Builders of 1/10 radio-controlled cars need a standard-size steering servo: a small closed actuator that turns the car's steering arm to the angle the receiver commands. It is sold under many labels and fitted in ready-built cars, so it must drop into existing chassis and take existing horns. It is a cheap product, and cost weighs heavily.

The car crawls over rocks. The wheels often jam, and the servo must survive being held there by the driver. The linkage has its own spring to absorb blows. Dust is normal.

The buyer is a components maker with its own lines for plastics, small turned and cut parts, pressings, winding, electronics and printing. It has a toolroom, and regular suppliers of castings, bearings, fasteners, motors, sensors and cable sets.

| Need | Target or limit |
|---|---|
| Volume | 200,000 a year |
| Stall torque, 6 V | 0.59 N·m (6 kg·cm) |
| Working torque | 0.2 N·m |
| Speed, 6 V | 345°/s (60° in 0.17 s) |
| Command | 1 to 2 ms pulse every 20 ms gives ±45° |
| Free play at output | 2° at most |
| Supply | 4.8 to 6 V, from the receiver |
| Mass with lead | 45 g at most |
| Chassis opening | 41 x 20.5 mm, plate up to 3 mm |
| Mounting | four M3 screws or rubber bushes on 48.5 x 9.8 mm |
| Height | 31 mm below the mounting face, 17 mm above |
| Output | 10 mm from one end of the body; 25-tooth spline, 5.9 mm; 2.6 mm tapping horn screw |
| Horn | 10 mm arm |
| Lead | 220 mm or more; three sockets at 2.54 mm for 0.64 mm pins, positive in the middle |
| Ambient | 0 to 40 °C |

# The design

**What a jammed wheel asks of the servo**

The rating of 0.59 N·m on a 10 mm horn is 59 N of side pull at the top of the spline. Normal steering takes a third of that. The train will sometimes give more than its rating, so I size the structure for 0.75 N·m and 75 N.

A small brushed motor is the cheapest source of this power. One of 16 x 17 mm runs at 15,000 rpm on 6 V and stalls at 4.3 mN·m and 1.5 A. The board holds it to 1.32 A, or about 3.7 mN·m.

Speed sets the largest ratio: 90,000°/s / 345°/s = 261. Torque sets the smallest: 0.59 / (0.0037 x 0.84) = 190, taking 0.84 as the efficiency of a greased train. Small plastic teeth also lose torque at their worst position, so I stay near the top, at 242:1.

**Four stages in a 20 mm wide box**

The opening limits the body to about 40 x 20 mm, which leaves 17.8 mm between the cover's walls. Three stages would need 6.2:1 each. At the last one, a 9-tooth pinion of module 0.6 would ask for a 56-tooth wheel, 33.6 mm across. Four stages fit: 11:51, 11:51, 8:29 and 9:28.

Four stages in a row would take 3 x 9.3 + 11.1 = 39 mm between the first and last axes. I fold them back instead. Gears 1 and 3 share a middle pin, and gear 2 turns on an end pin directly above the motor. Motor and output are then only 20.4 mm apart.

The motor stands upright under a deck. Laid flat it would need a crown gear to reach the vertical output. Upright, its pinion comes up through the deck, and a bridge over the pinion carries the end pin. Gear 2 has a hollow drum that covers the bridge.

**Teeth that survive a stall**

At 0.75 N·m the output wheel's 8.4 mm pitch radius sees 0.75 / 0.0084 = 89 N, or 95 N along the line of action. The force falls to about 36, 10 and 2 N toward the motor. Modules and faces follow it: 0.6 x 5 mm, 0.5 x 3 mm, 0.3 x 1.8 mm and 0.3 x 1 mm. Our finest hob is 0.3, which fixes the first stage.

Metal gears would bear stalls better, but they cost and weigh more. Moulded gears suit a cheap servo at this volume. The output gear is PA6-GF30, gear 3 is PBT-GF30, and gears 1 and 2 are acetal. If one tooth carries everything, I estimate 95 MPa at the glass-filled roots, against strengths of 110 and 130 MPa. That may bear a brief stall, though heat and creep are left out, but not endless hard stalls. Working torque asks about a quarter of it.

For a car whose wheels often jam, that isn't enough, and the acetal teeth that take 36 and 10 N are about as near their limit. Before release the last three stages, still drawn as mouldings, must get metal teeth, within the roughly 5 g of mass still free, and come through repeated held stalls. In the present shapes, steel would add 15 g and aluminium 3.3 g, so all-steel gears are out. Still to be worked out are the metal of each wheel and pinion, and how they wear on each other. A cutter also needs room to run out beside the larger wheel or drum, where each pinion now has 0.25 mm, and the output gear needs seats for its bearing and the potentiometer's shaft that do without moulded crush ribs.

The motor pinion is brass, turned and hobbed, and pressed onto the shaft's knurl.

The acetal wheels grow more than the case when warm, so the two fine meshes have 0.06 mm of backlash and the coarse ones 0.03 mm. Gear bores are 1.55 ±0.035 mm on hardened 1.5 mm pins.

**Holding the output shaft straight**

The horn pulls 15 mm above the middle of the lower bearing, and the bearings' middles are 8.6 mm apart. The upper one therefore carries 75 x 15 / 8.6 = 131 N from the horn, and the mesh can add about 11 N. The lower one sees up to 140 N.

Plain plastic bores would be cheaper. With a friction of 0.15, they would lose about 0.15 x 260 N x 3 mm = 0.12 N·m. I use two 6 x 10 x 3 ball bearings. The upper one is pressed into the cover. The lower one sits inside the output wheel, in the plane of the mesh, on a journal of the deck. The journal's shoulder takes the push of fitting a horn.

The spline's root is the shaft's weakest section: 5.3 mm with a 2.2 mm screw hole. Bending gives 75 N x 4 mm / 14.2 mm³ = 21 MPa and torsion 750 / 28.4 = 26 MPa. Together that is about 50 MPa.

**Knowing the angle**

A potentiometer sits under the deck in line with the output, and its flatted shaft goes straight into the output gear. A magnetic sensor would wear less but cost more. Crush ribs grip the flats without backlash and let the shaft rock, so it carries little side load. The stops are at ±90°, inside the potentiometer's 220°. A lug on the output gear meets ribs in the cover.

**A case in three shells**

The shells are PA6-GF30 mouldings with walls of about 1.1 to 1.35 mm, thinned to about 0.9 mm beside the output wheel. The middle shell is hollowed from both ends to a 1.2 mm deck. It holds the foot of every gear axis, so the centre distances there come from one moulding; the top cover supports the upper ends. The top cover carries the tabs, 2.4 mm thick, with 4.4 mm holes slotted to the ends for screws or bushes.

Lips locate the shells, and four 2 x 30 mm tapping screws clamp all three. The deep walls have draft. Each moulded gear has three gates in dimples, placed where its face touches nothing.

**No loose wires inside**

The motor's tags and the potentiometer's 12 mm pins are soldered straight into one 34.8 x 16.8 mm board. Only the three-core lead needs wires. It leaves through a soft grommet, which the bottom cover squeezes onto the ribbon. Inside, each core rises in a slack arch, so a tug doesn't reach the solder.

After 2 s at the current limit the board drops to 0.5 A. With 6 V / 1.5 A = 4 Ω in the winding, that is 1 W.

**Putting it together and opening it again**

The pins, potentiometer and motor go into the middle shell first. Gear 1, gear 2, the output gear and gear 3 then drop on in that order, since each later wheel overlaps one below it. The end pin's boss is hollowed to let gear 1 past. The top cover follows, then the board with lead and grommet, which is soldered from below. The bottom cover and screws close the case. The neutral is taught through the signal core afterwards.

With the horn off, taking out the four screws frees the top cover, and gears 3 and 2 then lift off without any unsoldering. To reach gear 1, the output gear must first be pulled off the potentiometer's shaft.

**Check against the brief**

- Volume: 200,000 a year from one set of moulds and bought standard parts isn't shown. Cycle times and cavities must be worked out, and a process chosen for the metal teeth.
- Stall torque: 3.7 mN·m x 242 x 0.84 = 0.75 N·m, but I expect only about 0.59 at the worst tooth. No margin there; to be tested, with a stronger motor if it falls short.
- Working torque, 0.2 N·m: met, at a third of the rating; gear life to be tested.
- Speed: 90,000 / 242 = 372°/s before drag; 345°/s to be tested.
- Command: ±45° lies within the ±90° stops; calibration to be tested.
- Free play: estimated at 1°, and 1.4° with the largest bores; to be tested.
- Supply: meant for 4.8 to 6 V, with less torque and speed at 4.8 V; to be tested.
- Mass: estimated at about 40 g with the lead and moulded gears; to be weighed with the metal teeth.
- Opening: the body is 40.3 x 20.3 mm and fits 41 x 20.5 mm. The grommet stands out 3.1 mm, so the servo must be tilted in, and it only just passes a 3 mm plate. No margin; to be tested, and the grommet's sleeve shortened if it sticks.
- Mounting, spline, horn screw and plug: holes on 48.5 x 9.8 mm, 25 teeth on 5.9 mm, a 2.2 mm hole for the 2.6 mm screw, and sockets at 2.54 mm with positive in the middle; met. The output is 10.1 mm from the end wall.
- Height: 27.3 mm below, of 31, and 14.7 mm above, of 17; met.
- Horn: about 50 MPa in the spline and 23 MPa in the journal, against 110 MPa. That isn't proof yet: the spline's sharp roots, the spread of the horn screw, heat and repeated load must be added, in the output gear's final metal or plastic.
- Lead: 265 mm, about 245 of it outside the case, against 220; met.
- Ambient: the smallest bore, 1.515 mm, stays free at 0 °C by calculation; to be tested at both ends.
- Held stall: the current fallback protects the motor; to be tested. Not met by the moulded gears, which may bear single stalls but not frequent ones; hence the metal teeth.
- Cost: not costed; to be worked out with the metal gears before release.

Two faults stay open. Many hard stalls wear the moulded gears out, until metal teeth replace them. The meshes can run rough or bind at the ends of their tolerances: an axis 0.065 mm too close takes about 0.05 mm of backlash, most of the fine meshes' 0.06 mm and more than the coarse ones' 0.03 mm. Either the position zone of the seats or the backlash must change. The lips at the seams and the upper bearing's shields should keep out most dust, which is to be tested, but not water. Without pulses the motor goes limp, as there is no brake.

design.py (build123d, millimetres) builds the pieces and their assembly, and ends with product, the parts list, where each made piece names the folder of its shop programs. Its other words: bodies: what moves as one, the first standing still; joins: how the copies of a body hold; joints: a tree, each at 0 in the pose drawn; stops: copies that meet at the end of a range; couples: gears, screws, belts and cables; cables: drawn only; order: each copy with the way it comes from, and how far; show: about six seconds of the product at work; part_of: the larger machine; yearly: how many are made in a year; spec: the ratings, loads, sizes and flows of such a product; drives: what moves each axis; tolerances: datums, sizes and fits that matter, by piece. Part 1 of 2:

FILE: design.py
"""Standard-size RC steering servo, 6 kg cm, three-wire, with plastic gears."""

import math
from collections import namedtuple

from build123d import *


# Case. The three shells share one origin: the middle of the underside.
LENGTH, WIDTH, CORNER_R = 40, 20, 1.3
BASE_LENGTH, BASE_WIDTH = 40.3, 20.3  # at the lower seam, where the middle shell's draft ends
WALL, SHELL_WALL = 1.2, 1.35
DRAFT, COVER_DRAFT = 0.5, 1.5
ROOT_R = 0.3  # inside corners of the mouldings
LOWER_SEAM, UPPER_SEAM, SEAM_GAP = 3.6, 25, 0.1  # the shells bear on their corner posts
LIP, LIP_H, LIP_PLAY, LEAD_IN = 0.55, 0.8, 0.05, 0.3  # the lips stand back from the outside by LIP
SIDE_CHAMFER, END_CHAMFER, TRAY_CHAMFER = 1.4, 2, 1.1  # the ends let the servo tilt into the chassis opening of 41 x 20.5
CRUSH_R, CRUSH_H, CRUSH_RIBS = 0.3, 0.1, 12  # ribs that make a moulded fit tight: half of their height is crushed
SCREW_X, SCREW_Y = 17.7, 7.7
SCREW_D, SCREW_CLEAR, SCREW_PILOT, POST_R = 2, 2.4, 1.75, 2.1
SCREW_L, HEAD_D, HEAD_H, HEAD_SEAT, HEAD_ROOM = 30, 3.5, 1.3, 1.8, 1.95
PILOT_ENDS = {-1: 32.8, 1: 34.6}  # the posts are cored up to the roof at each end

# Top cover
SHOULDER_Z, RIDGE_Z, TOP_Z, BOSS_Z = 34, 36.7, 37, 38
ROOF_END_X, ROOF_END_Z, ROOF_R = 18, 34.8, 0.5
PLATEAU_FOOT_X, PLATEAU_X0, PLATEAU_X1, PLATEAU_W, PLATEAU_BLEND_R = -18, -15.4, -2, 17.8, 1
PLATE_X0, PLATE_X1, PLATE_W, PLATE_R = -0.9, 17.7, 18.2, 0.8
PAD_R = 2  # the pad lies over the seat of the middle pin
BOSS_FOOT_D, BOSS_TOP_D, BOSS_EDGE_R, SHAFT_HOLE = 12.5, 11, 0.5, 6.2
LABEL_X, LABEL_L, LABEL_W, LABEL_R, LABEL_T = -8.8, 9.8, 16, 0.3, 0.15
RECESS_X, RECESS_L, RECESS_W, RECESS_DEPTH = -9.05, 11.3, 16.5, 0.2
# Tabs: the standard servo mounting, four M3 screws or rubber bushes on 48.5 x 9.8
TAB_Z, TAB_T, TAB_SPAN, TAB_W, TAB_R, TAB_EDGE_R = 27.3, 2.4, 53.8, 17.6, 1.5, 0.3
HOLE_PITCH_X, HOLE_PITCH_Y, HOLE_D, SLOT_W = 48.5, 9.8, 4.4, 2.5
GUSSET_W, GUSSET_H, GUSSET_FLAT, GUSSET_L = 1.6, 1.1, 2.1, 4.3
COVER_WALL, CEILING_Z, VAULT_W = 1.1, 35.6, 15.6
PIN_BOSS_Z, PIN_BOSS_D, RIB_T = 33.9, 3.6, 0.9
SEAT_Z = 34.1  # the bearing and its boss lie higher than the thrust face of gear 3
STOP_L, STOP_T, STOP_Y, STOP_Z = 3.6, 1, 5.4, 31  # each stop is a U of ribs on the side wall

# Gear train, 242 : 1, with full round roots. The shift, in modules, is the pinion's; the wheel's teeth fill what is left at these centres.
# The acetal wheels grow more than the case when warm, so their two stages have more backlash.
Ring = namedtuple("Ring", "teeth tip_d root_d")
Stage = namedtuple("Stage", "module centres shift backlash pinion wheel")
STAGE_1 = Stage(0.3, 9.3, 0.25, 0.06, Ring(11, 4, 2.7), Ring(51, 15.7, 14.45))
STAGE_2 = STAGE_1
STAGE_3 = Stage(0.5, STAGE_2.centres, 0.6, 0.03, Ring(8, 5.4, 3.3), Ring(29, 15.1, 13.05))
STAGE_4 = Stage(0.6, 11.1, 0.2, 0.03, Ring(9, 6.8, 4.35), Ring(28, 17.5, 15.2))
PRESSURE_ANGLE, PINION_THINNING, TIP_ROOM = 20, 0.015, 0.3  # the rest of the backlash comes off the wheel
TRAVEL = 90  # each way, between the stops

OUTPUT_X = 9.9
MIDDLE_X = OUTPUT_X - STAGE_4.centres
END_X = MIDDLE_X - STAGE_2.centres
MOTOR_X = MIDDLE_X - STAGE_1.centres
DECK_UNDER, DECK_Z = 20.8, 22
# The pins are pressed into the deck and are a push fit in the cover; the core pins of seats and bores are ground to size after the first shots
PIN_D, PIN_SEAT, GEAR_BORE, PIN_LEAD_IN = 1.5, 1.49, 1.55, 0.2
BORE_BAND, SEAT_ZONE = 0.035, 0.13  # each way on the gears' bores, and the zone of the deck's seats about the middle pin
PIN_TOP, MIDDLE_PIN_L, END_PIN_L = 35.6, 16, 10
END_PLAY, FACE_GAP = 0.15, 0.25  # along each shaft, and between wheels that overlap
PINION_Z, PINION_L, PINION_BORE, PINION_CHAMFER = 22.1, 2.2, 1.5, 0.15
KNURL_D = 1.58  # over the straight knurl of the motor's shaft, which bites into the pinion
GEAR_1_Z, GEAR_1_FACE, GEAR_2_FACE, OUTPUT_FACE = 22.2, 1, 1.8, 5
GEAR_2_Z = GEAR_1_Z + GEAR_1_FACE + FACE_GAP
GEAR_3_Z = OUTPUT_Z = GEAR_2_Z + GEAR_2_FACE + FACE_GAP  # gear 3 runs on the end of gear 1
GEAR_1_H, GEAR_2_H, GEAR_3_H = GEAR_3_Z - GEAR_1_Z, PIN_BOSS_Z - END_PLAY - GEAR_2_Z, PIN_BOSS_Z - END_PLAY - GEAR_3_Z
GEAR_3_FACE = GEAR_3_H - OUTPUT_FACE - FACE_GAP
DRUM_D, DRUM_H, DRUM_WALL, GEAR_2_HUB_D = 10.2, GEAR_2_H - GEAR_3_FACE - FACE_GAP, 1.1, 3.4
GEAR_3_RIM_D, GEAR_3_HUB_D, GEAR_3_WEB = 10.4, 7.2, 1.8
GATES, GATE_D, DIMPLE_FLOOR_D, DIMPLE_DEPTH = 3, 0.7, 1.2, 0.2
GEAR_2_DIMPLE_DEPTH = 0.45  # these gates pass over the wheel of gear 1
GEAR_1_GATE_R, GEAR_2_GATE_R, GEAR_3_GATE_R, OUTPUT_GATE_R = 3.2, 5.6, 3, 6.4

# Output gear, between two ball bearings: each is pressed by its outer ring, and its inner ring is a push fit
LUG_W, LUG_R, LUG_H = 2.6, 7.4, 2.6
SHAFT_D, SHAFT_PLAY, COLLAR_D = 6, 0.01, 6.7
SOCKET_END, SOCKET_PLAY, SOCKET_RIB_PITCH, SOCKET_RIB_L = 32.4, 0.2, 1.3, 1.8
# Spline: the 25-tooth standard for servo horns, 5.9 over straight teeth, with a hole for their 2.6 tapping screw
SPLINE_TEETH, SPLINE_D, SPLINE_ROOT_D, SPLINE_TOP, SPLINE_CHAMFER = 25, 5.9, 5.3, 42, 0.25
HORN_HOLE, HORN_HOLE_DEPTH = 2.2, 8
BEARING_D, BEARING_W, INNER_RING_D, BEARING_PLAY = 10, 3, 7.2, 0.01  # MR106
RING_RELIEF_D, RING_RELIEF_H = 8.4, 0.1  # a shoulder touches one ring only

# Middle shell
JOURNAL_BORE, JOURNAL_RIB_H = 3.3, 2.8
BRIDGE_D, BRIDGE_CUT, BRIDGE_UNDER, BRIDGE_TOP, END_BOSS_TOP = 7.4, 0.8, 24.6, 25.7, 27.8
DROP_ROOM = 0.1  # between the end pin's boss and gear 1 on its way down
CRADLE_Z, CRADLE_ANGLE, CRADLE_T, SEAT_PLAY, MIDDLE_BOSS_Z = 12, 42, 1.1, 0.05, 18.6
POT_SEAT_Z, POT_SEAT_D, POT_WALL_L, POT_WALL_Z, POT_RIB_PITCH = 17.8, 7.2, 8, 15.2, 6
CLIP_W, CLIP_T, CLIP_NOSE, BARB, CLIP_WINDOW = 4, 1, 1.2, 0.4, 1.1  # two clips hold the potentiometer on its seat
LEDGE_XS, LEDGE_Y, BOARD_PLAY = (0, OUTPUT_X), 7.6, 0.15  # the board lies between these ribs of shell and cover

# Motor, potentiometer and board
MOTOR_D, MOTOR_L, MOTOR_SHAFT_D, MOTOR_SHAFT_L = 16, 17, 1.5, 3.5
MOTOR_END, MAGNET_BORE, ARMATURE_D, ARMATURE_L, COMMUTATOR_D, ROTOR_PLAY = 2, 11.6, 11, 10, 3.2, 0.15
NOSE_D, NOSE_H, TAIL_D, TAIL_H = 5, 1, 4.5, 1.4
PEG_R, PEG_ANGLES, PEG_D, PEG_H = 5, (90, 210), 1.5, 0.8  # two pegs keep the can from turning, and let it in with one polarity only
TAG_Y, TAG_W, TAG_T, TAG_L = 5.4, 1.4, 0.3, 2
POT_W, POT_H, POT_BUSH_D, POT_BUSH_H = 10, 4, 5, 1.8
POT_TAIL = 1.2  # the body is longer on the side of its pins, so it fits its pocket one way only
POT_SHAFT_D, POT_FLATS, POT_SHAFT_L, POT_FLATS_L, POT_SHAFT_PLAY, POT_END_FLOAT = 3, 2.2, 14, 4.8, 0.1, 0.3
POT_PIN_Y, POT_PIN_PITCH, POT_PIN_W, POT_PIN_L = -5.4, 2.5, 0.6, 12  # the pins reach through the board
BOARD_Z, BOARD_T, BOARD_L, BOARD_W, BOARD_CORNER = LOWER_SEAM - LIP_H, 0.8, 34.8, 16.8, 4
BOARD_TAIL_HOLE, BOARD_TAG_HOLE, BOARD_PIN_HOLE, BOARD_WIRE_HOLE = 5.2, 1.7, 1, 0.8
LEAD_PAD_X, LEAD_PAD_PITCH = 7.3, 2.1
MOTOR_PADS = [(MOTOR_X, way * TAG_Y) for way in (-1, 1)]
LEAD_PADS = [(LEAD_PAD_X, way * LEAD_PAD_PITCH) for way in (-1, 0, 1)]  # signal, plus, minus
POT_PADS = [(OUTPUT_X + way * POT_PIN_PITCH, POT_PIN_Y) for way in (-1, 0, 1)]  # ground, wiper, 3.3 V

# Lead, grommet and plug
CORE_D, CORE_BEND_R, LEAD_Z = 1.3, 4, 4.4
NECK_W, NECK_H, FLANGE, FLANGE_T, SLEEVE_L = 5.6, 3.2, 0.6, 0.9, 2.2
GROMMET_X, GROMMET_L = BASE_LENGTH / 2 - SHELL_WALL, SHELL_WALL + 2 * FLANGE_T + SLEEVE_L
RIBBON_SLOT = 3 * CORE_D + 0.1, CORE_D  # the ribbon slides through it from the funnel in the sleeve's end
NECK_SQUEEZE = 0.4  # the neck is higher than its notch, and the bottom cover presses it shut on the ribbon by 18 %
# JR servo plug: three sockets at 2.54 for 0.64 square pins
PLUG_L, PLUG_W, PLUG_T, PLUG_PITCH, PLUG_PIN, PLUG_ROOM = 14, 7.9, 2.7, 2.54, 0.64, 1.8
LATCH_X, WINDOW_X0, WINDOW_X1, CONTACT_X0, CONTACT_X1 = 5.4, 8.1, 10.7, 2, 13.2
PLUG_KEY = 0.5  # the JR key: two chamfers along the part that enters the receiver
PLUG_AT, PLUG_TILT = (4.4, -11.6, 18.2), 5.5

LOW = (Align.CENTER, Align.CENTER, Align.MIN)
HIGH = (Align.CENTER, Align.CENTER, Align.MAX)
CORNERS = [(sx * SCREW_X, sy * SCREW_Y) for sx in (-1, 1) for sy in (-1, 1)]


def up(z):
    """Sketch plane for a feature that rises from z."""
    return Plane.XY.offset(z)


def down(z):
    """Sketch plane for a feature that hangs from z."""
    return Plane(origin=(0, 0, z), x_dir=(1, 0, 0), z_dir=(0, 0, -1))


def polar(radius, degrees):
    return radius * math.cos(math.radians(degrees)), radius * math.sin(math.radians(degrees))


def circles_at(part, z, d):
    """The round edges of diameter d at height z."""
    return [e for e in part.edges().filter_by(GeomType.CIRCLE) if abs(e.arc_center.Z - z) < 1e-3 and abs(2 * e.radius - d) < 0.2 and e.is_closed]


def corner_squares(reach):
    """Four rounded squares that fill the case's corners, to reach inside the screws' axes."""
    size = 10
    with BuildSketch() as squares:
        with GridLocations(2 * (SCREW_X - reach) + size, 2 * (SCREW_Y - reach) + size, 2, 2):
            RectangleRounded(size, size, reach)
    return squares.sketch


def room(plane, length, width, depth, floor_r=0):
    """The hollow of a shell from its mouth on plane, between its walls and its four corner posts."""
    x, y, post_x, post_y = length / 2, width / 2, SCREW_X - POST_R, SCREW_Y - POST_R
    half = [(x, -post_y), (x, post_y), (post_x, post_y), (post_x, y), (-post_x, y), (-post_x, post_y)]
    with BuildPart() as hollow:
        with BuildSketch(plane) as plan:
            Polygon(*half, *[(-u, -v) for u, v in half], align=None)
            fillet([v for v in plan.vertices() if abs(v.X) < x - 0.01 and abs(v.Y) < y - 0.01], POST_R)
            fillet([v for v in plan.vertices() if abs(v.X) > x - 0.01 or abs(v.Y) > y - 0.01], 2 * ROOT_R)
        extrude(amount=depth)
        draft(hollow.faces().filter_by(Axis.Z, reverse=True), plane, DRAFT)
        if floor_r:
            fillet(hollow.faces().sort_by(Axis(plane.origin, plane.z_dir))[-1].edges(), floor_r)
    return hollow.part


def ribbed_circle(d):
    """A seat whose crush ribs grip a ring of diameter d."""
    radius = (d + CRUSH_H) / 2
    with BuildSketch() as outline:
        Circle(radius)
        with PolarLocations(radius + CRUSH_R - CRUSH_H, CRUSH_RIBS, 180 / CRUSH_RIBS):
            Circle(CRUSH_R, mode=Mode.SUBTRACT)
    return outline.sketch


def involute(angle):
    return math.tan(angle) - angle


def tooth_outline(module, ring, thickness, first):
    """Involute spur teeth of that thickness on the reference circle, with full round roots; the first tooth points to the angle first."""
    alpha, step = math.radians(PRESSURE_ANGLE), 360 / ring.teeth
    base_r, tip_r, root_r = module * ring.teeth / 2 * math.cos(alpha), ring.tip_d / 2, ring.root_d / 2

    def half(radius):
        return math.degrees(thickness / (module * ring.teeth) + involute(alpha) - involute(math.acos(base_r / radius)))

    round_r = 0
    for _ in range(20):  # the round of the root touches both flanks
        centre_r = max(root_r + round_r, base_r)
        round_r = base_r * math.radians(step / 2 - half(centre_r))
    foot_r = math.hypot(base_r, max(math.sqrt(centre_r**2 - base_r**2) - round_r, 0))
    waist_r = foot_r + 0.4 * (tip_r - foot_r)
    with BuildSketch() as outline:
        with BuildLine():
            for k in range(ring.teeth):
                at = first + k * step
                ThreePointArc(*[polar(r, at - half(r)) for r in (foot_r, waist_r, tip_r)])
                Line(polar(tip_r, at - half(tip_r)), polar(tip_r, at + half(tip_r)))
                ThreePointArc(*[polar(r, at + half(r)) for r in (tip_r, waist_r, foot_r)])
                ThreePointArc(polar(foot_r, at + half(foot_r)), polar(root_r, at + step / 2), polar(foot_r, at + step - half(foot_r)))
        make_face()
    return outline.sketch


def pinion_thickness(stage):
    return stage.module * (math.pi / 2 + 2 * stage.shift * math.tan(math.radians(PRESSURE_ANGLE))) - PINION_THINNING


def pinion_outline(stage):
    return tooth_outline(stage.module, stage.pinion, pinion_thickness(stage), 0)


def wheel_outline(stage):
    alpha, teeth = math.radians(PRESSURE_ANGLE), stage.pinion.teeth + stage.wheel.teeth
    working = math.acos(stage.module * teeth / 2 * math.cos(alpha) / stage.centres)
    both = stage.module * (math.pi + teeth * (involute(working) - involute(alpha))) - stage.backlash
    return tooth_outline(stage.module, stage.wheel, both - pinion_thickness(stage), 180 + 180 / stage.wheel.teeth)


def ratio(stage):
    return stage.wheel.teeth / stage.pinion.teeth


def gate_dimples(face, radius, depth=DIMPLE_DEPTH):
    """The dimples that keep the gates' scars below the plane face."""
    with BuildPart() as dimples:
        with Locations(face), PolarLocations(radius, GATES):
            Cone(DIMPLE_FLOOR_D / 2 + depth, DIMPLE_FLOOR_D / 2, depth, align=LOW)
    return dimples.part


def bearing_seat():
    """The room of a bearing that is pressed in upward from z = 0, to a shoulder for its outer ring."""
    with BuildPart() as seat:
        extrude(ribbed_circle(BEARING_D), BEARING_W)
        Cone(BEARING_D / 2 + LEAD_IN, BEARING_D / 2 - LEAD_IN, 2 * LEAD_IN, align=LOW)
        Cylinder(RING_RELIEF_D / 2, BEARING_W + RING_RELIEF_H, align=LOW)
    return seat.part


def wheel_room():
    """Walls and posts are thinned beside the output wheel."""
    with BuildPart() as sweep_room:
        with BuildSketch(up(OUTPUT_Z - FACE_GAP)):
            with Locations((OUTPUT_X, 0)):
                Circle(STAGE_4.wheel.tip_d / 2 + TIP_ROOM)
        extrude(amount=STOP_Z - OUTPUT_Z + FACE_GAP, taper=DRAFT)
    return sweep_room.part


def label_plateau():
    """The raised field of the label, with its steep end, which is blended into the roof."""
    base_z, toe_x = SHOULDER_Z - COVER_WALL, PLATEAU_FOOT_X - PLATEAU_BLEND_R
    roof, steep = (RIDGE_Z - SHOULDER_Z) / (PLATEAU_X1 + LENGTH / 2), (TOP_Z - SHOULDER_Z) / (PLATEAU_X0 - PLATEAU_FOOT_X)
    sunk_z = SHOULDER_Z - 0.02  # the blend runs out just under the roof
    run = (sunk_z - SHOULDER_Z + roof * (PLATEAU_FOOT_X + LENGTH / 2)) / (steep - roof)
    with BuildPart() as plateau:
        with BuildSketch(up(base_z)):
            with Locations(((toe_x + PLATEAU_X1) / 2, 0)):
                field = Rectangle(PLATEAU_X1 - toe_x + 0.3, PLATEAU_W + 0.3)
            fillet(field.vertices().group_by(Axis.X)[-1], PLATE_R)
        extrude(amount=TOP_Z - base_z, taper=2)
        with BuildSketch(Plane.XZ):
            side = Polygon((-LENGTH / 2, sunk_z), (PLATEAU_FOOT_X + run, SHOULDER_Z + steep * run), (PLATEAU_X0, TOP_Z), (-LENGTH / 2, TOP_Z), align=None)
            fillet(side.vertices().sort_by(Axis.Y)[1], PLATEAU_BLEND_R)
        extrude(amount=WIDTH, both=True, mode=Mode.SUBTRACT)
        slope = plateau.faces().filter_by(lambda f: f.normal_at().X < -0.5 and f.normal_at().Z > 0.5).sort_by(SortBy.AREA)[-1]
        fillet(slope.edges().sort_by(Axis.Z)[1:], ROOF_R)
    return plateau.part


def gussets():
    """The small ribs on the tabs, as one bar."""
    top, foot, knee = TAB_Z + TAB_T, LENGTH / 2 + GUSSET_L, LENGTH / 2 + GUSSET_FLAT
    with BuildPart() as bar:
        with BuildSketch(Plane.XZ):
            half = [(foot + GUSSET_L - GUSSET_FLAT, top - GUSSET_H), (knee, top + GUSSET_H)]
            side = Polygon(*half, *[(-x, z) for x, z in half[::-1]], align=None)
            fillet(side.vertices().group_by(Axis.Y)[-1], 1)
        extrude(amount=GUSSET_W / 2, both=True)
        fillet([e for e in bar.edges() if abs(e.center().Y) > GUSSET_W / 4 and e.center().Z > top - GUSSET_H / 2], TAB_EDGE_R)
    return bar.part


def mounting_tabs():
    """Both tabs as one bar, with the open holes and the gussets."""
    top = TAB_Z + TAB_T
    with BuildPart() as tabs:
        with BuildSketch(up(TAB_Z)):
            RectangleRounded(TAB_SPAN, TAB_W, TAB_R)
        extrude(amount=TAB_T, taper=1)
        fillet(tabs.edges().group_by(Axis.Z)[-1], TAB_EDGE_R)
        with BuildSketch(down(top)):
            with GridLocations(HOLE_PITCH_X, HOLE_PITCH_Y, 2, 2):
                Circle(HOLE_D / 2)
            with GridLocations(TAB_SPAN, HOLE_PITCH_Y, 2, 2):
                Rectangle(HOLE_D, SLOT_W)
        extrude(amount=TAB_T, taper=DRAFT, mode=Mode.SUBTRACT)
        with BuildSketch(Plane.XZ):  # the blend into the end walls
            wall_x = LENGTH / 2 - TAB_T * math.tan(math.radians(COVER_DRAFT))
            with Locations((0, top)):
                Rectangle(2 * (wall_x + ROOT_R), ROOT_R, align=(Align.CENTER, Align.MIN))
            with Locations((0, top + ROOT_R)), GridLocations(2 * (wall_x + ROOT_R), 0, 2, 1):
                Circle(ROOT_R + 0.02, mode=Mode.SUBTRACT)
        extrude(amount=TAB_W / 2 - TAB_EDGE_R - 0.1, both=True)
        add(gussets())
    return tabs.part


def gear_room():
    """The hollow of the top cover: it follows the roof, and rises higher under the label."""
    floor = UPPER_SEAM + LIP_H
    with BuildPart() as hollow:
        add(room(up(floor), LENGTH - 2 * COVER_WALL, WIDTH - 2 * COVER_WALL, CEILING_Z - floor))
        with BuildSketch(Plane.XZ):
            Polygon((-LENGTH / 2, SHOULDER_Z - COVER_WALL), (PLATEAU_X1, CEILING_Z), (-LENGTH / 2, CEILING_Z), align=None)
            Polygon((LENGTH / 2, ROOF_END_Z - 1.6), (LENGTH / 2, CEILING_Z), (ROOF_END_X - 0.5, CEILING_Z), align=None)
        extrude(amount=WIDTH, both=True, mode=Mode.SUBTRACT)
        with BuildSketch(up(SHOULDER_Z - COVER_WALL)):
            with Locations(((PLATEAU_X0 + 0.8) / 2, 0)):
                RectangleRounded(-PLATEAU_X0 - 0.8, VAULT_W, 0.5)
        extrude(amount=CEILING_Z - SHOULDER_Z + COVER_WALL, taper=DRAFT)
    return hollow.part


def make_top_cover():
    with BuildPart() as cover:
        # walls, and the roof that falls toward both ends
        with BuildSketch(up(TAB_Z)):
            RectangleRounded(LENGTH, WIDTH, CORNER_R)
        extrude(amount=RIDGE_Z - TAB_Z, taper=COVER_DRAFT)
        with BuildSketch(Plane.XZ):
            Polygon((-LENGTH / 2, SHOULDER_Z), (PLATEAU_X1, RIDGE_Z), (-LENGTH / 2, RIDGE_Z), align=None)
            Polygon((LENGTH / 2, ROOF_END_Z), (LENGTH / 2, RIDGE_Z), (ROOF_END_X, RIDGE_Z), align=None)
        extrude(amount=WIDTH, both=True, mode=Mode.SUBTRACT)
        fillet([e for e in cover.edges() if e.bounding_box().min.Z > TAB_Z + 1 and len([f for f in cover.faces() if f.normal_at().Z > 0.5 and e in f.edges()]) == 1], ROOF_R)
        with BuildSketch(down(TAB_Z)):
            RectangleRounded(LENGTH, WIDTH, CORNER_R)
        extrude(amount=TAB_Z - UPPER_SEAM - SEAM_GAP, taper=DRAFT)
        add(mounting_tabs())
        # label field with its half-round pad, and the plate round the shaft
        add(label_plateau())
        with BuildSketch(up(CEILING_Z)):
            with Locations(((PLATE_X0 + PLATE_X1) / 2, 0)):
                RectangleRounded(PLATE_X1 - PLATE_X0, PLATE_W, PLATE_R)
            with Locations((PLATEAU_X1, 0)):
                Circle(PAD_R + PLATE_X0 - PLATEAU_X1, mode=Mode.SUBTRACT)
                Circle(PAD_R)
        extrude(amount=TOP_Z - CEILING_Z)
        with Locations((RECESS_X, 0, TOP_Z)):
            Box(RECESS_L, RECESS_W, RECESS_DEPTH, align=HIGH, mode=Mode.SUBTRACT)
        with Locations((OUTPUT_X, 0, TOP_Z)):
            Cone(BOSS_FOOT_D / 2, BOSS_TOP_D / 2, BOSS_Z - TOP_Z, align=LOW)
        fillet(circles_at(cover, BOSS_Z, BOSS_TOP_D) + circles_at(cover, TOP_Z, BOSS_FOOT_D), BOSS_EDGE_R)
        # inside: gear room, rebate, seats for the bearing and the pins, stops
        add(gear_room(), mode=Mode.SUBTRACT)
        add(wheel_room(), mode=Mode.SUBTRACT)
        with BuildSketch(up(UPPER_SEAM)):
            RectangleRounded(LENGTH - 2 * (LIP - LIP_PLAY), WIDTH - 2 * (LIP - LIP_PLAY), CORNER_R - LIP)
        extrude(amount=LIP_H, mode=Mode.SUBTRACT)
        with BuildSketch(down(CEILING_Z)):
            with Locations((OUTPUT_X, 0)):
                Circle(BEARING_D / 2 + WALL)
        extrude(amount=CEILING_Z - SEAT_Z, taper=1)
        with BuildSketch(down(CEILING_Z)):
            with Locations((MIDDLE_X, 0), (END_X, 0)):
                Circle(PIN_BOSS_D / 2)
        extrude(amount=CEILING_Z - PIN_BOSS_Z, taper=1)
        with Locations(((END_X + OUTPUT_X) / 2, 0, CEILING_Z)):
            Box(OUTPUT_X - END_X, RIB_T, CEILING_Z - SEAT_Z - 0.2, align=HIGH)
        with BuildSketch(down(CEILING_Z)):
            stop_w = (WIDTH - COVER_WALL) / 2 - STOP_Y
            with Locations((OUTPUT_X - (LUG_W + STOP_L) / 2, 0)):
                with GridLocations(0, 2 * STOP_Y + stop_w, 1, 2):
                    Rectangle(STOP_L, stop_w)
                with GridLocations(0, 2 * (STOP_Y + STOP_T) + stop_w, 1, 2):
                    RectangleRounded(STOP_L - 2 * STOP_T, stop_w, ROOT_R, mode=Mode.SUBTRACT)
        extrude(amount=CEILING_Z - STOP_Z, taper=DRAFT)
        with Locations((OUTPUT_X, 0, SEAT_Z)):
            add(bearing_seat(), mode=Mode.SUBTRACT)
            Cylinder(SHAFT_HOLE / 2, BOSS_Z - SEAT_Z, align=LOW, mode=Mode.SUBTRACT)
        with Locations((MIDDLE_X, 0, PIN_BOSS_Z), (END_X, 0, PIN_BOSS_Z)):
            Cylinder(PIN_D / 2, PIN_TOP + FACE_GAP - PIN_BOSS_Z, align=LOW, mode=Mode.SUBTRACT)
        for side, end in PILOT_ENDS.items():
            depth = end - UPPER_SEAM - LIP_H
            with Locations((side * SCREW_X, 0, UPPER_SEAM + LIP_H)), GridLocations(0, 2 * SCREW_Y, 1, 2):
                Cone(SCREW_PILOT / 2, SCREW_PILOT / 2 - depth * math.tan(math.radians(DRAFT)), depth, align=LOW, mode=Mode.SUBTRACT)
                Cone(SCREW_PILOT / 2 + LEAD_IN, SCREW_PILOT / 4, LEAD_IN + SCREW_PILOT / 4, align=LOW, mode=Mode.SUBTRACT)
        chamfer(circles_at(cover, PIN_BOSS_Z, PIN_D), LEAD_IN)
    return cover.part


def clip_windows():
    """The room of the two steel blades that pass through the deck and form the clips' barbs."""
    barb_z = POT_SEAT_Z - POT_H - SEAT_PLAY
    with BuildPart() as windows:
        with BuildSketch(up(barb_z)):
            with Locations((OUTPUT_X, 0)), GridLocations(POT_W + 2 * SEAT_PLAY - CLIP_WINDOW, 0, 2, 1):
                Rectangle(CLIP_WINDOW, CLIP_W + 2 * SEAT_PLAY)
        extrude(amount=DECK_Z - barb_z, taper=-DRAFT)
    return windows.part


def potentiometer_clips():
    """Two arms under the deck, each with a ramp that the potentiometer pushes aside."""
    tip_z, face_x = POT_SEAT_Z - POT_H - CLIP_NOSE, POT_W / 2 + SEAT_PLAY
    with BuildPart() as clips:
        with BuildSketch(down(DECK_UNDER)):
            with Locations((OUTPUT_X, 0)), GridLocations(2 * face_x + CLIP_T - BARB, 0, 2, 1):
                Rectangle(CLIP_T + BARB + 2 * SEAT_PLAY, CLIP_W)
        extrude(amount=DECK_UNDER - tip_z, taper=DRAFT)
        with BuildSketch(Plane.XZ):
            with Locations((OUTPUT_X, tip_z)):
                Trapezoid(2 * (face_x + SEAT_PLAY), CLIP_NOSE - SEAT_PLAY, 62, align=(Align.CENTER, Align.MIN))
        extrude(amount=CLIP_W, both=True, mode=Mode.SUBTRACT)
    return clips.part


def potentiometer_pocket():
    """Seat, and two walls whose crush ribs keep the body from turning; a rib ties them to the side walls and stiffens the deck."""
    middle, body, depth = (OUTPUT_X, -POT_TAIL / 2, DECK_UNDER), POT_W + POT_TAIL, DECK_UNDER - POT_WALL_Z
    with BuildPart() as pocket:
        with BuildSketch(Plane(origin=middle)):
            with GridLocations(0, body + 2 * SEAT_PLAY + CRADLE_T, 1, 2):
                Rectangle(POT_WALL_L, CRADLE_T)
        extrude(amount=-depth, taper=DRAFT)
        with Locations(middle), GridLocations(POT_RIB_PITCH, body + 2 * CRUSH_R - CRUSH_H, 2, 2):
            Cylinder(CRUSH_R, depth - LEAD_IN, align=HIGH)
        with BuildSketch(down(DECK_UNDER)):
            with Locations((OUTPUT_X, 0)):
                Circle(POT_SEAT_D / 2)
                Rectangle(RIB_T, BASE_WIDTH - 2 * WALL)
        extrude(amount=DECK_UNDER - POT_SEAT_Z, taper=DRAFT)
        with BuildSketch(Plane(origin=middle)):
            with GridLocations(0, body + 4 * CRADLE_T, 1, 2):
                Rectangle(RIB_T, 2.5 * CRADLE_T)
            with Locations((0, POT_TAIL / 2)):
                Rectangle(LENGTH, BASE_WIDTH - 2 * WALL, mode=Mode.INTERSECT)
        extrude(amount=LEAD_IN - depth, taper=DRAFT)
    return pocket.part


def output_journal():
    """The post of the lower bearing, with a shoulder for its inner ring and a rib to each side wall; gear 1 runs past it."""
    with BuildPart() as journal:
        with BuildSketch(down(OUTPUT_Z)):
            with Locations((OUTPUT_X, 0)):
                Circle(INNER_RING_D / 2 - 0.1)
        extrude(amount=OUTPUT_Z - DECK_Z, taper=-DRAFT)
        with Locations((MIDDLE_X, 0, DECK_Z)):
            Cone(STAGE_1.wheel.tip_d / 2 + 0.2, STAGE_1.wheel.tip_d / 2 + 0.24, OUTPUT_Z - DECK_Z, align=LOW, mode=Mode.SUBTRACT)
        with BuildSketch(up(DECK_Z)):
            with Locations((OUTPUT_X, 0)):
                Rectangle(RIB_T, WIDTH - 2 * WALL)
        extrude(amount=JOURNAL_RIB_H, taper=DRAFT)
        with Locations((OUTPUT_X, 0, OUTPUT_Z)):
            Cylinder((SHAFT_D - SHAFT_PLAY) / 2, BEARING_W - END_PLAY, align=LOW)
        chamfer(journal.edges().group_by(Axis.Z)[-1], LEAD_IN)
    return journal.part


def journal_bore():
    """The seat of the potentiometer's bush, and the way of its shaft through the journal."""
    with BuildPart() as bore:
        with Locations((OUTPUT_X, 0, POT_SEAT_Z)):
            for top, d in (DECK_UNDER, POT_BUSH_D + 2 * SEAT_PLAY), (OUTPUT_Z + BEARING_W - END_PLAY, JOURNAL_BORE):
                depth = top - POT_SEAT_Z
                Cone(d / 2 + depth * math.tan(math.radians(DRAFT)), d / 2, depth, align=LOW)
            Cone(POT_BUSH_D / 2 + LEAD_IN, POT_BUSH_D / 2, LEAD_IN, align=LOW)
    return bore.part


def end_boss():
    """The seat of the end pin; one side is hollowed so that gear 1 drops straight past it."""
    with BuildPart() as boss:
        with BuildSketch(up(BRIDGE_UNDER)):
            with Locations((END_X, 0)):
                Circle(PIN_BOSS_D / 2)
            with Locations((MIDDLE_X, 0)):
                Circle(STAGE_1.wheel.tip_d / 2 + DROP_ROOM, mode=Mode.SUBTRACT)
        extrude(amount=END_BOSS_TOP - BRIDGE_UNDER, taper=DRAFT)
    return boss.part


def make_middle_shell():
    foot, head = LOWER_SEAM - LIP_H, UPPER_SEAM + LIP_H
    with BuildPart() as shell:
        # walls with a locating lip at each end, hollowed from both sides to the deck
        with BuildSketch(up(LOWER_SEAM)):
            RectangleRounded(BASE_LENGTH, BASE_WIDTH, CORNER_R)
        extrude(amount=UPPER_SEAM - LOWER_SEAM, taper=DRAFT)
        with BuildSketch(up(UPPER_SEAM)):
            RectangleRounded(LENGTH - 2 * LIP, WIDTH - 2 * LIP, CORNER_R - LIP)
        extrude(amount=LIP_H, taper=1)
        with BuildSketch(down(LOWER_SEAM)):
            RectangleRounded(BASE_LENGTH - 2 * LIP, BASE_WIDTH - 2 * LIP, CORNER_R - LIP)
        extrude(amount=LIP_H, taper=1)
        add(room(up(foot), BASE_LENGTH - 2 * SHELL_WALL, BASE_WIDTH - 2 * SHELL_WALL, DECK_UNDER - foot, ROOT_R), mode=Mode.SUBTRACT)
        add(room(down(head), LENGTH - 2 * SHELL_WALL, WIDTH - 2 * SHELL_WALL, head - DECK_Z, ROOT_R), mode=Mode.SUBTRACT)
        add(wheel_room(), mode=Mode.SUBTRACT)
        # on the deck: output journal, thrust boss of gear 1, bridge over the pinion
        add(output_journal())
        with Locations((MIDDLE_X, 0, DECK_Z)):
            Cylinder(PIN_BOSS_D / 2, GEAR_1_Z - DECK_Z, align=LOW)
        with BuildSketch(up(DECK_Z)):
            with Locations((END_X, 0)):
                Circle(BRIDGE_D / 2)
            with Locations((END_X + BRIDGE_CUT, 0)):
                Rectangle(BRIDGE_D, BRIDGE_D, align=(Align.MIN, Align.CENTER), mode=Mode.SUBTRACT)
        extrude(amount=BRIDGE_TOP - DECK_Z, taper=DRAFT)
        add(end_boss())
        # under the deck: motor cradle, potentiometer pocket, ribs that hold the board down
        with BuildSketch(down(DECK_UNDER)):
            with Locations((MOTOR_X, 0)):
                Circle(MOTOR_D / 2 + CRADLE_T)
            wing_x = MOTOR_X + polar(MOTOR_D / 2, CRADLE_ANGLE)[0]
            with Locations((wing_x, 0)):
                Rectangle(CRADLE_T, WIDTH - WALL, align=(Align.MIN, Align.CENTER))
                Rectangle(LENGTH, WIDTH, align=(Align.MAX, Align.CENTER), mode=Mode.SUBTRACT)
            with Locations((MOTOR_X, 0)):
                Circle(MOTOR_D / 2 + SEAT_PLAY, mode=Mode.SUBTRACT)
        extrude(amount=DECK_UNDER - CRADLE_Z, taper=DRAFT)
        with BuildSketch(down(DECK_UNDER)):
            with Locations((MIDDLE_X, 0)):
                Circle(PIN_BOSS_D / 2)
            with Locations((MOTOR_X, 0)):
                Circle(MOTOR_D / 2 + CRADLE_T / 3, mode=Mode.SUBTRACT)
        extrude(amount=DECK_UNDER - MIDDLE_BOSS_Z, taper=DRAFT)
        with Locations((MOTOR_X, 0, DECK_UNDER)), Locations(*[polar(PEG_R, angle) for angle in PEG_ANGLES]):
            Cylinder(PEG_D / 2 - SEAT_PLAY, PEG_H, align=HIGH)
        chamfer(circles_at(shell, DECK_UNDER - PEG_H, PEG_D), LEAD_IN)
        add(potentiometer_pocket())
        add(potentiometer_clips())
        with BuildSketch(down(DECK_UNDER)):
            rib_l = (BASE_WIDTH - WALL) / 2 - LEDGE_Y
            with Locations(*[(x, 0) for x in LEDGE_XS]), GridLocations(0, 2 * LEDGE_Y + rib_l, 1, 2):
                Rectangle(WALL, rib_l)
        extrude(amount=DECK_UNDER - BOARD_Z - BOARD_T - BOARD_PLAY, taper=DRAFT)
        # holes, and the notch for the grommet
        add(clip_windows(), mode=Mode.SUBTRACT)
        with BuildSketch(up(DECK_UNDER)):
            with Locations((MOTOR_X, 0)):
                Circle((NOSE_D + SEAT_PLAY) / 2)
        extrude(amount=BRIDGE_UNDER - DECK_UNDER, taper=DRAFT, mode=Mode.SUBTRACT)
        with Locations((MOTOR_X, 0, DECK_UNDER)):
            Cone(NOSE_D / 2 + LEAD_IN, NOSE_D / 2, LEAD_IN, align=LOW, mode=Mode.SUBTRACT)
        add(journal_bore(), mode=Mode.SUBTRACT)
        with Locations((MIDDLE_X, 0, PIN_TOP - MIDDLE_PIN_L), (END_X, 0, PIN_TOP - END_PIN_L)):
            Cylinder(PIN_SEAT / 2, END_PIN_L, align=LOW, mode=Mode.SUBTRACT)
        with BuildSketch(up(foot), down(head)):  # two core pins meet half-way in each screw hole
            with Locations(*CORNERS):
                Circle(SCREW_CLEAR / 2)
        extrude(amount=(head - foot) / 2, taper=DRAFT, mode=Mode.SUBTRACT)
        with Locations((BASE_LENGTH / 2, 0, LEAD_Z + NECK_H / 2)):
            Box(4 * WALL, NECK_W, 2 * NECK_H, align=HIGH, mode=Mode.SUBTRACT)
        chamfer(circles_at(shell, GEAR_1_Z, PIN_SEAT) + circles_at(shell, END_BOSS_TOP, PIN_SEAT), PIN_LEAD_IN)
    return shell.part


def tray_room():
    """The hollow of the bottom cover, between the pads under the posts and the ledges under the board."""
    with BuildPart() as hollow:
        with BuildSketch(up(WALL)):
            Rectangle(BASE_LENGTH - 2 * WALL, BASE_WIDTH - 2 * WALL)
        extrude(amount=BOARD_Z - WALL)
        chamfer(hollow.edges().group_by(Axis.Z)[0], TRAY_CHAMFER)
        with BuildSketch(up(WALL)):
            add(corner_squares(HEAD_ROOM + WALL))
            with Locations(*[(x, 0) for x in (MOTOR_X, *LEDGE_XS)]), GridLocations(0, 2 * LEDGE_Y + 3, 1, 2):
                Rectangle(RIB_T, 3)
        extrude(amount=BOARD_Z - WALL, mode=Mode.SUBTRACT)
        draft(hollow.faces().filter_by(Axis.Z, reverse=True).filter_by(lambda f: abs(f.normal_at().Z) < 0.01), down(BOARD_Z), DRAFT)
    return hollow.part


def make_bottom_cover():
    rim, post_z = LOWER_SEAM - SEAM_GAP, LOWER_SEAM - LIP_H
    with BuildPart() as cover:
        with BuildSketch(down(rim)):
            RectangleRounded(BASE_LENGTH, BASE_WIDTH, CORNER_R)
        extrude(amount=rim, taper=DRAFT)
        # open corner recesses for the screw heads, and the chamfer between them
        with BuildSketch(up(0)):
            add(corner_squares(HEAD_ROOM))
        extrude(amount=HEAD_SEAT, taper=1, mode=Mode.SUBTRACT)
        for plane, half, size in ((Plane.XZ, BASE_LENGTH / 2, END_CHAMFER), (Plane.YZ, BASE_WIDTH / 2, SIDE_CHAMFER)):
            with BuildSketch(plane):
                with GridLocations(2 * half, 0, 2, 1):
                    RegularPolygon(size, 4)
            extrude(amount=LENGTH, both=True, mode=Mode.SUBTRACT)
        add(tray_room(), mode=Mode.SUBTRACT)
        with BuildSketch(up(post_z)):
            RectangleRounded(BASE_LENGTH - 2 * (LIP - LIP_PLAY), BASE_WIDTH - 2 * (LIP - LIP_PLAY), CORNER_R - LIP)
        extrude(amount=LIP_H, mode=Mode.SUBTRACT)
        with Locations((BASE_LENGTH / 2, 0, LEAD_Z - NECK_H / 2)):  # the floor of this notch presses the grommet
            Box(2 * WALL, NECK_W, NECK_H, align=LOW, mode=Mode.SUBTRACT)
        with Locations(*CORNERS):
            Cylinder(SCREW_CLEAR / 2, post_z, align=LOW, mode=Mode.SUBTRACT)
    return cover.part


def make_pinion():
    with BuildPart() as pinion:
        extrude(pinion_outline(STAGE_1), PINION_L)
        Cylinder(PINION_BORE / 2, PINION_L, align=LOW, mode=Mode.SUBTRACT)
        chamfer(circles_at(pinion, 0, PINION_BORE), PINION_CHAMFER)
    return pinion.part


def make_gear_1():
    with BuildPart() as gear:
        extrude(wheel_outline(STAGE_1), GEAR_1_FACE)
        extrude(pinion_outline(STAGE_2), GEAR_1_H)
        Cylinder(GEAR_BORE / 2, GEAR_1_H, align=LOW, mode=Mode.SUBTRACT)
        chamfer(circles_at(gear, 0, GEAR_BORE), PIN_LEAD_IN)
        add(gate_dimples(up(0), GEAR_1_GATE_R), mode=Mode.SUBTRACT)
    return gear.part


def make_gear_2():
    """The drum between wheel and pinion covers the bridge of the end pin."""
    roof = DRUM_H - DRUM_WALL
    hub_end = END_BOSS_TOP - GEAR_2_Z
    with BuildPart() as gear:
        extrude(wheel_outline(STAGE_2), GEAR_2_FACE)
        with BuildSketch(up(GEAR_2_FACE)):
            Circle(DRUM_D / 2)
        extrude(amount=DRUM_H - GEAR_2_FACE, taper=1)
        fillet(circles_at(gear, DRUM_H, DRUM_D) + circles_at(gear, GEAR_2_FACE, DRUM_D), ROOT_R)
        extrude(up(DRUM_H) * pinion_outline(STAGE_3), GEAR_2_H - DRUM_H)
        with BuildSketch():
            Circle(DRUM_D / 2 - DRUM_WALL)
        extrude(amount=roof, taper=1, mode=Mode.SUBTRACT)
        with BuildSketch(down(roof)):
            Circle(GEAR_2_HUB_D / 2)
        extrude(amount=roof - hub_end, taper=1)
        fillet(circles_at(gear, roof, DRUM_D - 2 * DRUM_WALL - 0.1) + circles_at(gear, roof, GEAR_2_HUB_D), ROOT_R)
        Cylinder(GEAR_BORE / 2, GEAR_2_H, align=LOW, mode=Mode.SUBTRACT)
        chamfer(circles_at(gear, hub_end, GEAR_BORE), PIN_LEAD_IN)
        add(gate_dimples(up(0), GEAR_2_GATE_R, GEAR_2_DIMPLE_DEPTH), mode=Mode.SUBTRACT)
    return gear.part


def make_gear_3():
    wheel_z = GEAR_3_H - GEAR_3_FACE
    with BuildPart() as gear:
        extrude(pinion_outline(STAGE_4), wheel_z)
        extrude(up(wheel_z) * wheel_outline(STAGE_3), GEAR_3_FACE)
        with BuildSketch(Plane.XZ):  # cored between hub and rim
            with Locations(((GEAR_3_RIM_D + GEAR_3_HUB_D) / 4, wheel_z)):
                groove = Trapezoid((GEAR_3_RIM_D - GEAR_3_HUB_D) / 2, GEAR_3_FACE - GEAR_3_WEB, 80, align=(Align.CENTER, Align.MIN))
            fillet(groove.vertices().group_by(Axis.Y)[-1], ROOT_R)
        revolve(axis=Axis.Z, mode=Mode.SUBTRACT)
        Cylinder(GEAR_BORE / 2, GEAR_3_H, align=LOW, mode=Mode.SUBTRACT)
        chamfer(circles_at(gear, 0, GEAR_BORE), PIN_LEAD_IN)
        add(gate_dimples(down(GEAR_3_H), GEAR_3_GATE_R), mode=Mode.SUBTRACT)
    return gear.part


def make_output_gear():
    """The lower bearing lies inside the wheel, in the plane of the mesh."""
    spline_z, tip, collar_top = BOSS_Z - OUTPUT_Z, SPLINE_TOP - OUTPUT_Z, SEAT_Z - END_PLAY - OUTPUT_Z
    with BuildPart() as gear:
        # spline
        with BuildSketch(up(spline_z)):
            step = 360 / SPLINE_TEETH
            flank = (SPLINE_ROOT_D, -0.42), (SPLINE_D, -0.14), (SPLINE_D, 0.14), (SPLINE_ROOT_D, 0.42)
            Polygon(*[polar(d / 2, (k + part) * step) for k in range(SPLINE_TEETH) for d, part in flank], align=None)
        extrude(amount=tip - spline_z)
        with BuildSketch(Plane.XZ):
            with Locations((SPLINE_D / 2 + SPLINE_CHAMFER, tip)):
                RegularPolygon(2 * SPLINE_CHAMFER, 4)
        revolve(axis=Axis.Z, mode=Mode.SUBTRACT)
        # wheel, collar, seat of the upper bearing and stop lug
        extrude(wheel_outline(STAGE_4), OUTPUT_FACE)
        with BuildSketch(up(OUTPUT_FACE)):
            Circle(COLLAR_D / 2)
        extrude(amount=collar_top - OUTPUT_FACE, taper=DRAFT)
        with Locations((0, 0, collar_top)):
            Cylinder((SHAFT_D - SHAFT_PLAY) / 2, spline_z - collar_top, align=LOW)
        with BuildSketch(up(OUTPUT_FACE)):
            Rectangle(LUG_R, LUG_W, align=(Align.MIN, Align.CENTER))
        extrude(amount=LUG_H, taper=DRAFT)
        # seat of the lower bearing, socket for the potentiometer, hole for the horn screw
        add(bearing_seat(), mode=Mode.SUBTRACT)
        with BuildSketch(up(BEARING_W)):
            Circle((POT_SHAFT_D + SOCKET_PLAY) / 2)
            Rectangle(2 * POT_SHAFT_D, POT_FLATS + CRUSH_H, mode=Mode.INTERSECT)
        extrude(amount=SOCKET_END - OUTPUT_Z - BEARING_W, mode=Mode.SUBTRACT)
        with Locations((0, 0, SOCKET_END - OUTPUT_Z)), GridLocations(SOCKET_RIB_PITCH, POT_FLATS - CRUSH_H + 2 * CRUSH_R, 2, 2):
            Cylinder(CRUSH_R, SOCKET_RIB_L, align=HIGH)  # four ribs grip the tip of the flats: no backlash, but the shaft can rock
        with Locations((0, 0, tip)):
            Cylinder(HORN_HOLE / 2, HORN_HOLE_DEPTH, align=HIGH, mode=Mode.SUBTRACT)
        chamfer(circles_at(gear, tip, HORN_HOLE), 0.1)
        add(gate_dimples(up(0), OUTPUT_GATE_R), mode=Mode.SUBTRACT)
    return gear.part


def make_board():
    """The bare board, parts side up; it is fitted with the parts toward the bottom cover."""
    with BuildPart() as board:
        with BuildSketch():
            plan = Rectangle(BOARD_L, BOARD_W)
            chamfer(plan.vertices(), BOARD_CORNER)
            for d, places in (BOARD_TAIL_HOLE, [(MOTOR_X, 0)]), (BOARD_TAG_HOLE, MOTOR_PADS), (BOARD_PIN_HOLE, POT_PADS), (BOARD_WIRE_HOLE, LEAD_PADS):
                with Locations(*[(x, -y) for x, y in places]):
                    Circle(d / 2, mode=Mode.SUBTRACT)
        extrude(amount=BOARD_T)
    return board.part


def ribbon_slot():
    """The way of the ribbon through the grommet, which widens toward a funnel in the sleeve's end."""
    with BuildPart() as slot:
        with BuildSketch(Plane.YZ.offset(-FLANGE_T)):
            SlotOverall(*RIBBON_SLOT)
        extrude(amount=GROMMET_L, taper=-DRAFT)
        with BuildSketch(Plane.YZ.offset(GROMMET_L - FLANGE_T - 2 * LEAD_IN)):
            SlotOverall(*RIBBON_SLOT)
        extrude(amount=2 * LEAD_IN, taper=-28)
    return slot.part


def make_grommet():
    """Along x from the inner face of the wall; the ribbon is gripped in its slot."""
    with BuildPart() as grommet:
        with BuildSketch(Plane.YZ):
            Rectangle(NECK_W, NECK_H + NECK_SQUEEZE)
        extrude(amount=SHELL_WALL)
        with BuildSketch(Plane.YZ.offset(-FLANGE_T), Plane.YZ.offset(SHELL_WALL)):
            RectangleRounded(NECK_W + 2 * FLANGE, NECK_H + 2 * FLANGE, FLANGE)
        extrude(amount=FLANGE_T)
        with BuildSketch(Plane.YZ.offset(SHELL_WALL + FLANGE_T)):
            RectangleRounded(NECK_W + 0.4, NECK_H + 0.2, FLANGE)
        extrude(amount=SLEEVE_L, taper=6)
        add(ribbon_slot(), mode=Mode.SUBTRACT)
    return grommet.part


def make_label():
    with BuildPart() as label:
        with BuildSketch():
            RectangleRounded(LABEL_L, LABEL_W, LABEL_R)
        extrude(amount=LABEL_T)
    return label.part


def make_motor():
    """The can's front lies on z = 0."""
    with BuildPart() as motor:
        Cylinder(MOTOR_D / 2, MOTOR_L, align=HIGH)
        fillet(circles_at(motor, 0, MOTOR_D), 0.6)
        chamfer(circles_at(motor, -MOTOR_L, MOTOR_D), 0.3)
        Cylinder(NOSE_D / 2, NOSE_H, align=LOW)
        chamfer(circles_at(motor, NOSE_H, NOSE_D), 0.2)
        with Locations((0, 0, -MOTOR_L)):
            Cylinder(TAIL_D / 2, TAIL_H, align=HIGH)
            with GridLocations(0, 2 * TAG_Y, 1, 2):
                Box(TAG_W, TAG_T, TAG_L, align=HIGH)
        with Locations(*[polar(PEG_R, angle) for angle in PEG_ANGLES]):
            Cylinder(PEG_D / 2, PEG_H + 0.5, align=HIGH, mode=Mode.SUBTRACT)
        with Locations((0, 0, -MOTOR_L)):
            Cylinder(MOTOR_SHAFT_D / 2 + 0.02, MOTOR_L + NOSE_H, align=LOW, mode=Mode.SUBTRACT)
        with Locations((0, 0, -MOTOR_END)):
            Cylinder(MAGNET_BORE / 2, MOTOR_L - 2 * MOTOR_END, align=HIGH, mode=Mode.SUBTRACT)
    return motor.part


def make_motor_rotor():
    with BuildPart() as rotor:
        knurl_z = MOTOR_SHAFT_L - PINION_L
        with Locations((0, 0, knurl_z)):
            Cylinder(MOTOR_SHAFT_D / 2, knurl_z + MOTOR_L - ROTOR_PLAY, align=HIGH)
            Cylinder(KNURL_D / 2, PINION_L, align=LOW)
        with Locations((0, 0, -MOTOR_END - ROTOR_PLAY)):
            Cylinder(ARMATURE_D / 2, ARMATURE_L, align=HIGH)
            Cylinder(COMMUTATOR_D / 2, MOTOR_L - 2 * (MOTOR_END + ROTOR_PLAY), align=HIGH)
    return rotor.part


def make_potentiometer():
    """The face that seats lies on z = 0."""
    with BuildPart() as pot:
        with BuildSketch():
            with Locations((0, -POT_TAIL / 2)):
                RectangleRounded(POT_W, POT_W + POT_TAIL, 0.6)
        extrude(amount=-POT_H)
        chamfer(pot.edges().group_by(Axis.Z)[-1], LEAD_IN)
        Cylinder(POT_BUSH_D / 2, POT_BUSH_H, align=LOW)
        with Locations((0, POT_PIN_Y, -POT_H)), GridLocations(POT_PIN_PITCH, 0, 3, 1):
            Box(POT_PIN_W, TAG_T, POT_PIN_L, align=HIGH)
        chamfer(pot.edges().filter_by(Axis.Y).group_by(Axis.Z)[0], POT_PIN_W / 3)
        with Locations((0, 0, POT_BUSH_H)):
            Cylinder((POT_SHAFT_D + POT_SHAFT_PLAY) / 2, POT_BUSH_H + POT_H - 1, align=HIGH, mode=Mode.SUBTRACT)
    return pot.part


def make_potentiometer_shaft():
    with BuildPart() as shaft:
        with Locations((0, 0, POT_SHAFT_L)):
            Cylinder(POT_SHAFT_D / 2, POT_SHAFT_L + POT_H - 1 - POT_END_FLOAT, align=HIGH)
            with GridLocations(0, POT_FLATS + 1, 1, 2):
                Box(POT_SHAFT_D, 1, POT_FLATS_L, align=HIGH, mode=Mode.SUBTRACT)
        chamfer(shaft.edges().group_by(Axis.Z)[-1], LEAD_IN)
    return shaft.part

def make_bearing_ring(inside, outside):
    with BuildPart() as ring:
        with BuildSketch():
            Circle(outside / 2)
            Circle(inside / 2, mode=Mode.SUBTRACT)
        extrude(amount=BEARING_W)
        chamfer(ring.edges().filter_by(GeomType.CIRCLE), 0.1)
    return ring.part


def make_bearing_inner():
    return make_bearing_ring(SHAFT_D, INNER_RING_D)


def make_bearing_outer():
    return make_bearing_ring(INNER_RING_D + BEARING_PLAY, BEARING_D)


def make_pin(length):
    with BuildPart() as pin:
        Cylinder(PIN_D / 2, length, align=LOW)
        chamfer(pin.edges().filter_by(GeomType.CIRCLE), 0.15)
    return pin.part


def make_middle_pin():
    return make_pin(MIDDLE_PIN_L)


def make_end_pin():
    return make_pin(END_PIN_L)


def make_case_screw():
    """Cross-recessed tapping screw; the head bears on z = 0."""
    with BuildPart() as screw:
        Cylinder(HEAD_D / 2, HEAD_H, align=LOW)
        fillet(screw.edges().group_by(Axis.Z)[-1], HEAD_H / 2)
        Cylinder(SCREW_D / 2, SCREW_L, align=HIGH)
        chamfer(screw.edges().group_by(Axis.Z)[0], 0.4)
        with BuildSketch(down(HEAD_H)):
            Rectangle(2.1, 0.55)
            Rectangle(0.55, 2.1)
        extrude(amount=1, taper=8, mode=Mode.SUBTRACT)
    return screw.part


def make_plug():
    """Along x from the end that the wires enter; the latches face -y."""
    start = (Align.MIN, Align.CENTER, Align.CENTER)
    face = -PLUG_T / 2
    with BuildPart() as plug:
        Box(PLUG_L, PLUG_T, PLUG_W, align=start)
        chamfer(plug.edges().filter_by(Axis.Y).group_by(Axis.X)[-1], 0.15)
        with BuildSketch(Plane.YZ.offset(LATCH_X)):
            with Locations((-face, 0)), GridLocations(0, PLUG_W, 1, 2):
                RegularPolygon(PLUG_KEY, 4)
        extrude(amount=PLUG_L, mode=Mode.SUBTRACT)
        for way in (-1, 0, 1):
            z = way * PLUG_PITCH
            with Locations((0, 0, z)):
                Box(CONTACT_X1, PLUG_ROOM, PLUG_ROOM, align=start, mode=Mode.SUBTRACT)
                Box(PLUG_L, PLUG_PIN + 0.3, PLUG_PIN + 0.3, align=start, mode=Mode.SUBTRACT)
            with Locations((LATCH_X, face, z)):
                Box(WINDOW_X1 - LATCH_X, PLUG_T / 2, PLUG_ROOM, align=start, mode=Mode.SUBTRACT)
            with BuildSketch(up(z)):  # the latch dips behind the contact's socket
                Polygon((LATCH_X, face), (WINDOW_X0, face + 0.4), (WINDOW_X0, face + 0.9), (LATCH_X, -PLUG_ROOM / 2), align=None)
            extrude(amount=PLUG_ROOM / 2 - 0.2, both=True)
    return plug.part


def make_contact():
    """In the plug's frame: the crimp barrel, then the square socket."""
    start = (Align.MIN, Align.CENTER, Align.CENTER)
    side = PLUG_ROOM - 0.1
    with BuildPart() as contact:
        with Locations((WINDOW_X0, 0, 0)):
            Box(CONTACT_X1 - WINDOW_X0, PLUG_ROOM, side - 0.3, align=start)
            fillet(contact.edges().filter_by(Axis.X), 0.3)
            Box(CONTACT_X1 - WINDOW_X0, PLUG_PIN, PLUG_PIN, align=start, mode=Mode.SUBTRACT)
        with Locations((CONTACT_X0, 0.25, 0)):
            Box(WINDOW_X0 - CONTACT_X0, 1.2, 1.2, align=start)
    return contact.part


PLUG_PLACE = Location(PLUG_AT, (0, -PLUG_TILT, 0))
TURNED_OVER = (180, 0, 0)

if __name__ == "__main__":
    case_screw, contact, inner_ring, outer_ring = make_case_screw(), make_contact(), make_bearing_inner(), make_bearing_outer()
    assembly = Compound(children=[
        Location((0, 0, 0)) * make_middle_shell(),  # Middle shell-1
        Location((0, 0, 0)) * make_top_cover(),  # Top cover-1
        Location((0, 0, 0)) * make_bottom_cover(),  # Bottom cover-1
        Location((OUTPUT_X, 0, OUTPUT_Z)) * make_output_gear(),  # Output gear-1
        Location((MIDDLE_X, 0, GEAR_3_Z)) * make_gear_3(),  # Gear 3-1
        Location((END_X, 0, GEAR_2_Z)) * make_gear_2(),  # Gear 2-1
        Location((MIDDLE_X, 0, GEAR_1_Z)) * make_gear_1(),  # Gear 1-1
        Location((MOTOR_X, 0, PINION_Z)) * make_pinion(),  # Pinion-1
        Location((MIDDLE_X, 0, PIN_TOP - MIDDLE_PIN_L)) * make_middle_pin(),  # Middle pin-1
        Location((END_X, 0, PIN_TOP - END_PIN_L)) * make_end_pin(),  # End pin-1
        Location((OUTPUT_X, 0, SEAT_Z)) * inner_ring,  # Bearing inner-1
        Location((OUTPUT_X, 0, SEAT_Z)) * outer_ring,  # Bearing outer-1
        Location((OUTPUT_X, 0, OUTPUT_Z)) * inner_ring,  # Bearing inner-2
        Location((OUTPUT_X, 0, OUTPUT_Z)) * outer_ring,  # Bearing outer-2
        Location((MOTOR_X, 0, DECK_UNDER)) * make_motor(),  # Motor-1
        Location((MOTOR_X, 0, DECK_UNDER)) * make_motor_rotor(),  # Motor rotor-1
        Location((OUTPUT_X, 0, POT_SEAT_Z)) * make_potentiometer(),  # Potentiometer-1
        Location((OUTPUT_X, 0, POT_SEAT_Z)) * make_potentiometer_shaft(),  # Potentiometer shaft-1
        Location((0, 0, BOARD_Z + BOARD_T), TURNED_OVER) * make_board(),  # Board-1
        Location((GROMMET_X, 0, LEAD_Z)) * make_grommet(),  # Grommet-1
        *[Location((x, y, HEAD_SEAT), TURNED_OVER) * case_screw for x, y in CORNERS],  # Case screw
        Location((LABEL_X, 0, TOP_Z - RECESS_DEPTH)) * make_label(),  # Label-1
        PLUG_PLACE * make_plug(),  # Plug-1
        *[PLUG_PLACE * Location((0, 0, way * PLUG_PITCH)) * contact for way in (-1, 0, 1)],  # Contact
    ])

# The lead as it is wound round the case: points of the red core from the grommet to the plug
LEAD_WAY = [
    (26.3, 1.3, 4.7), (27.6, 5.2, 5.5), (25.8, 9.8, 6.6), (20, 12.1, 8), (5, 11.4, 11.6), (-10, 11.4, 15.4),
    (-16.8, 11.6, 17), (-20.6, 10, 17.6), (-22.5, 6.2, 18.2), (-23.3, 1.5, 19), (-23.5, -3.6, 20.1), (-22.6, -8.2, 20.8), (-19.6, -11.2, 20.5),
    (-15.5, -12.2, 19.6), (-6, -13.1, 17.8), (5, -13.9, 15.3), (11.5, -13.9, 14.1), (16, -13.2, 13.3), (19.8, -11.1, 13.1), (21.5, -7, 13.3),
    (21.7, 0, 13.3), (21.6, 6.6, 13.4), (19.8, 10.9, 13.5), (15, 13.3, 13.7), (3, 14.2, 14), (-11, 14.1, 14.5), (-18.6, 12.7, 14.9), (-23.6, 8.8, 15.2),
    (-27.4, 1.5, 15.8), (-28.5, -3.8, 16.1), (-27.5, -7.9, 16.1), (-24.6, -10.5, 15.8), (-20.7, -11.4, 14.9), (-13, -11.3, 13.2), (-7, -11.3, 13.9), (-1.5, -11.4, 16.3),
]
LEAD_TWIST = [50] + [90] * (len(LEAD_WAY) - 1)  # the ribbon leaves flat, and stands on edge round the case
LEAD_STEPS = 90
LEAD_COLOURS = {1: "#f5b010 plastic", 0: "#e8503c plastic", -1: "#7a4a3c plastic"}  # signal, plus, minus
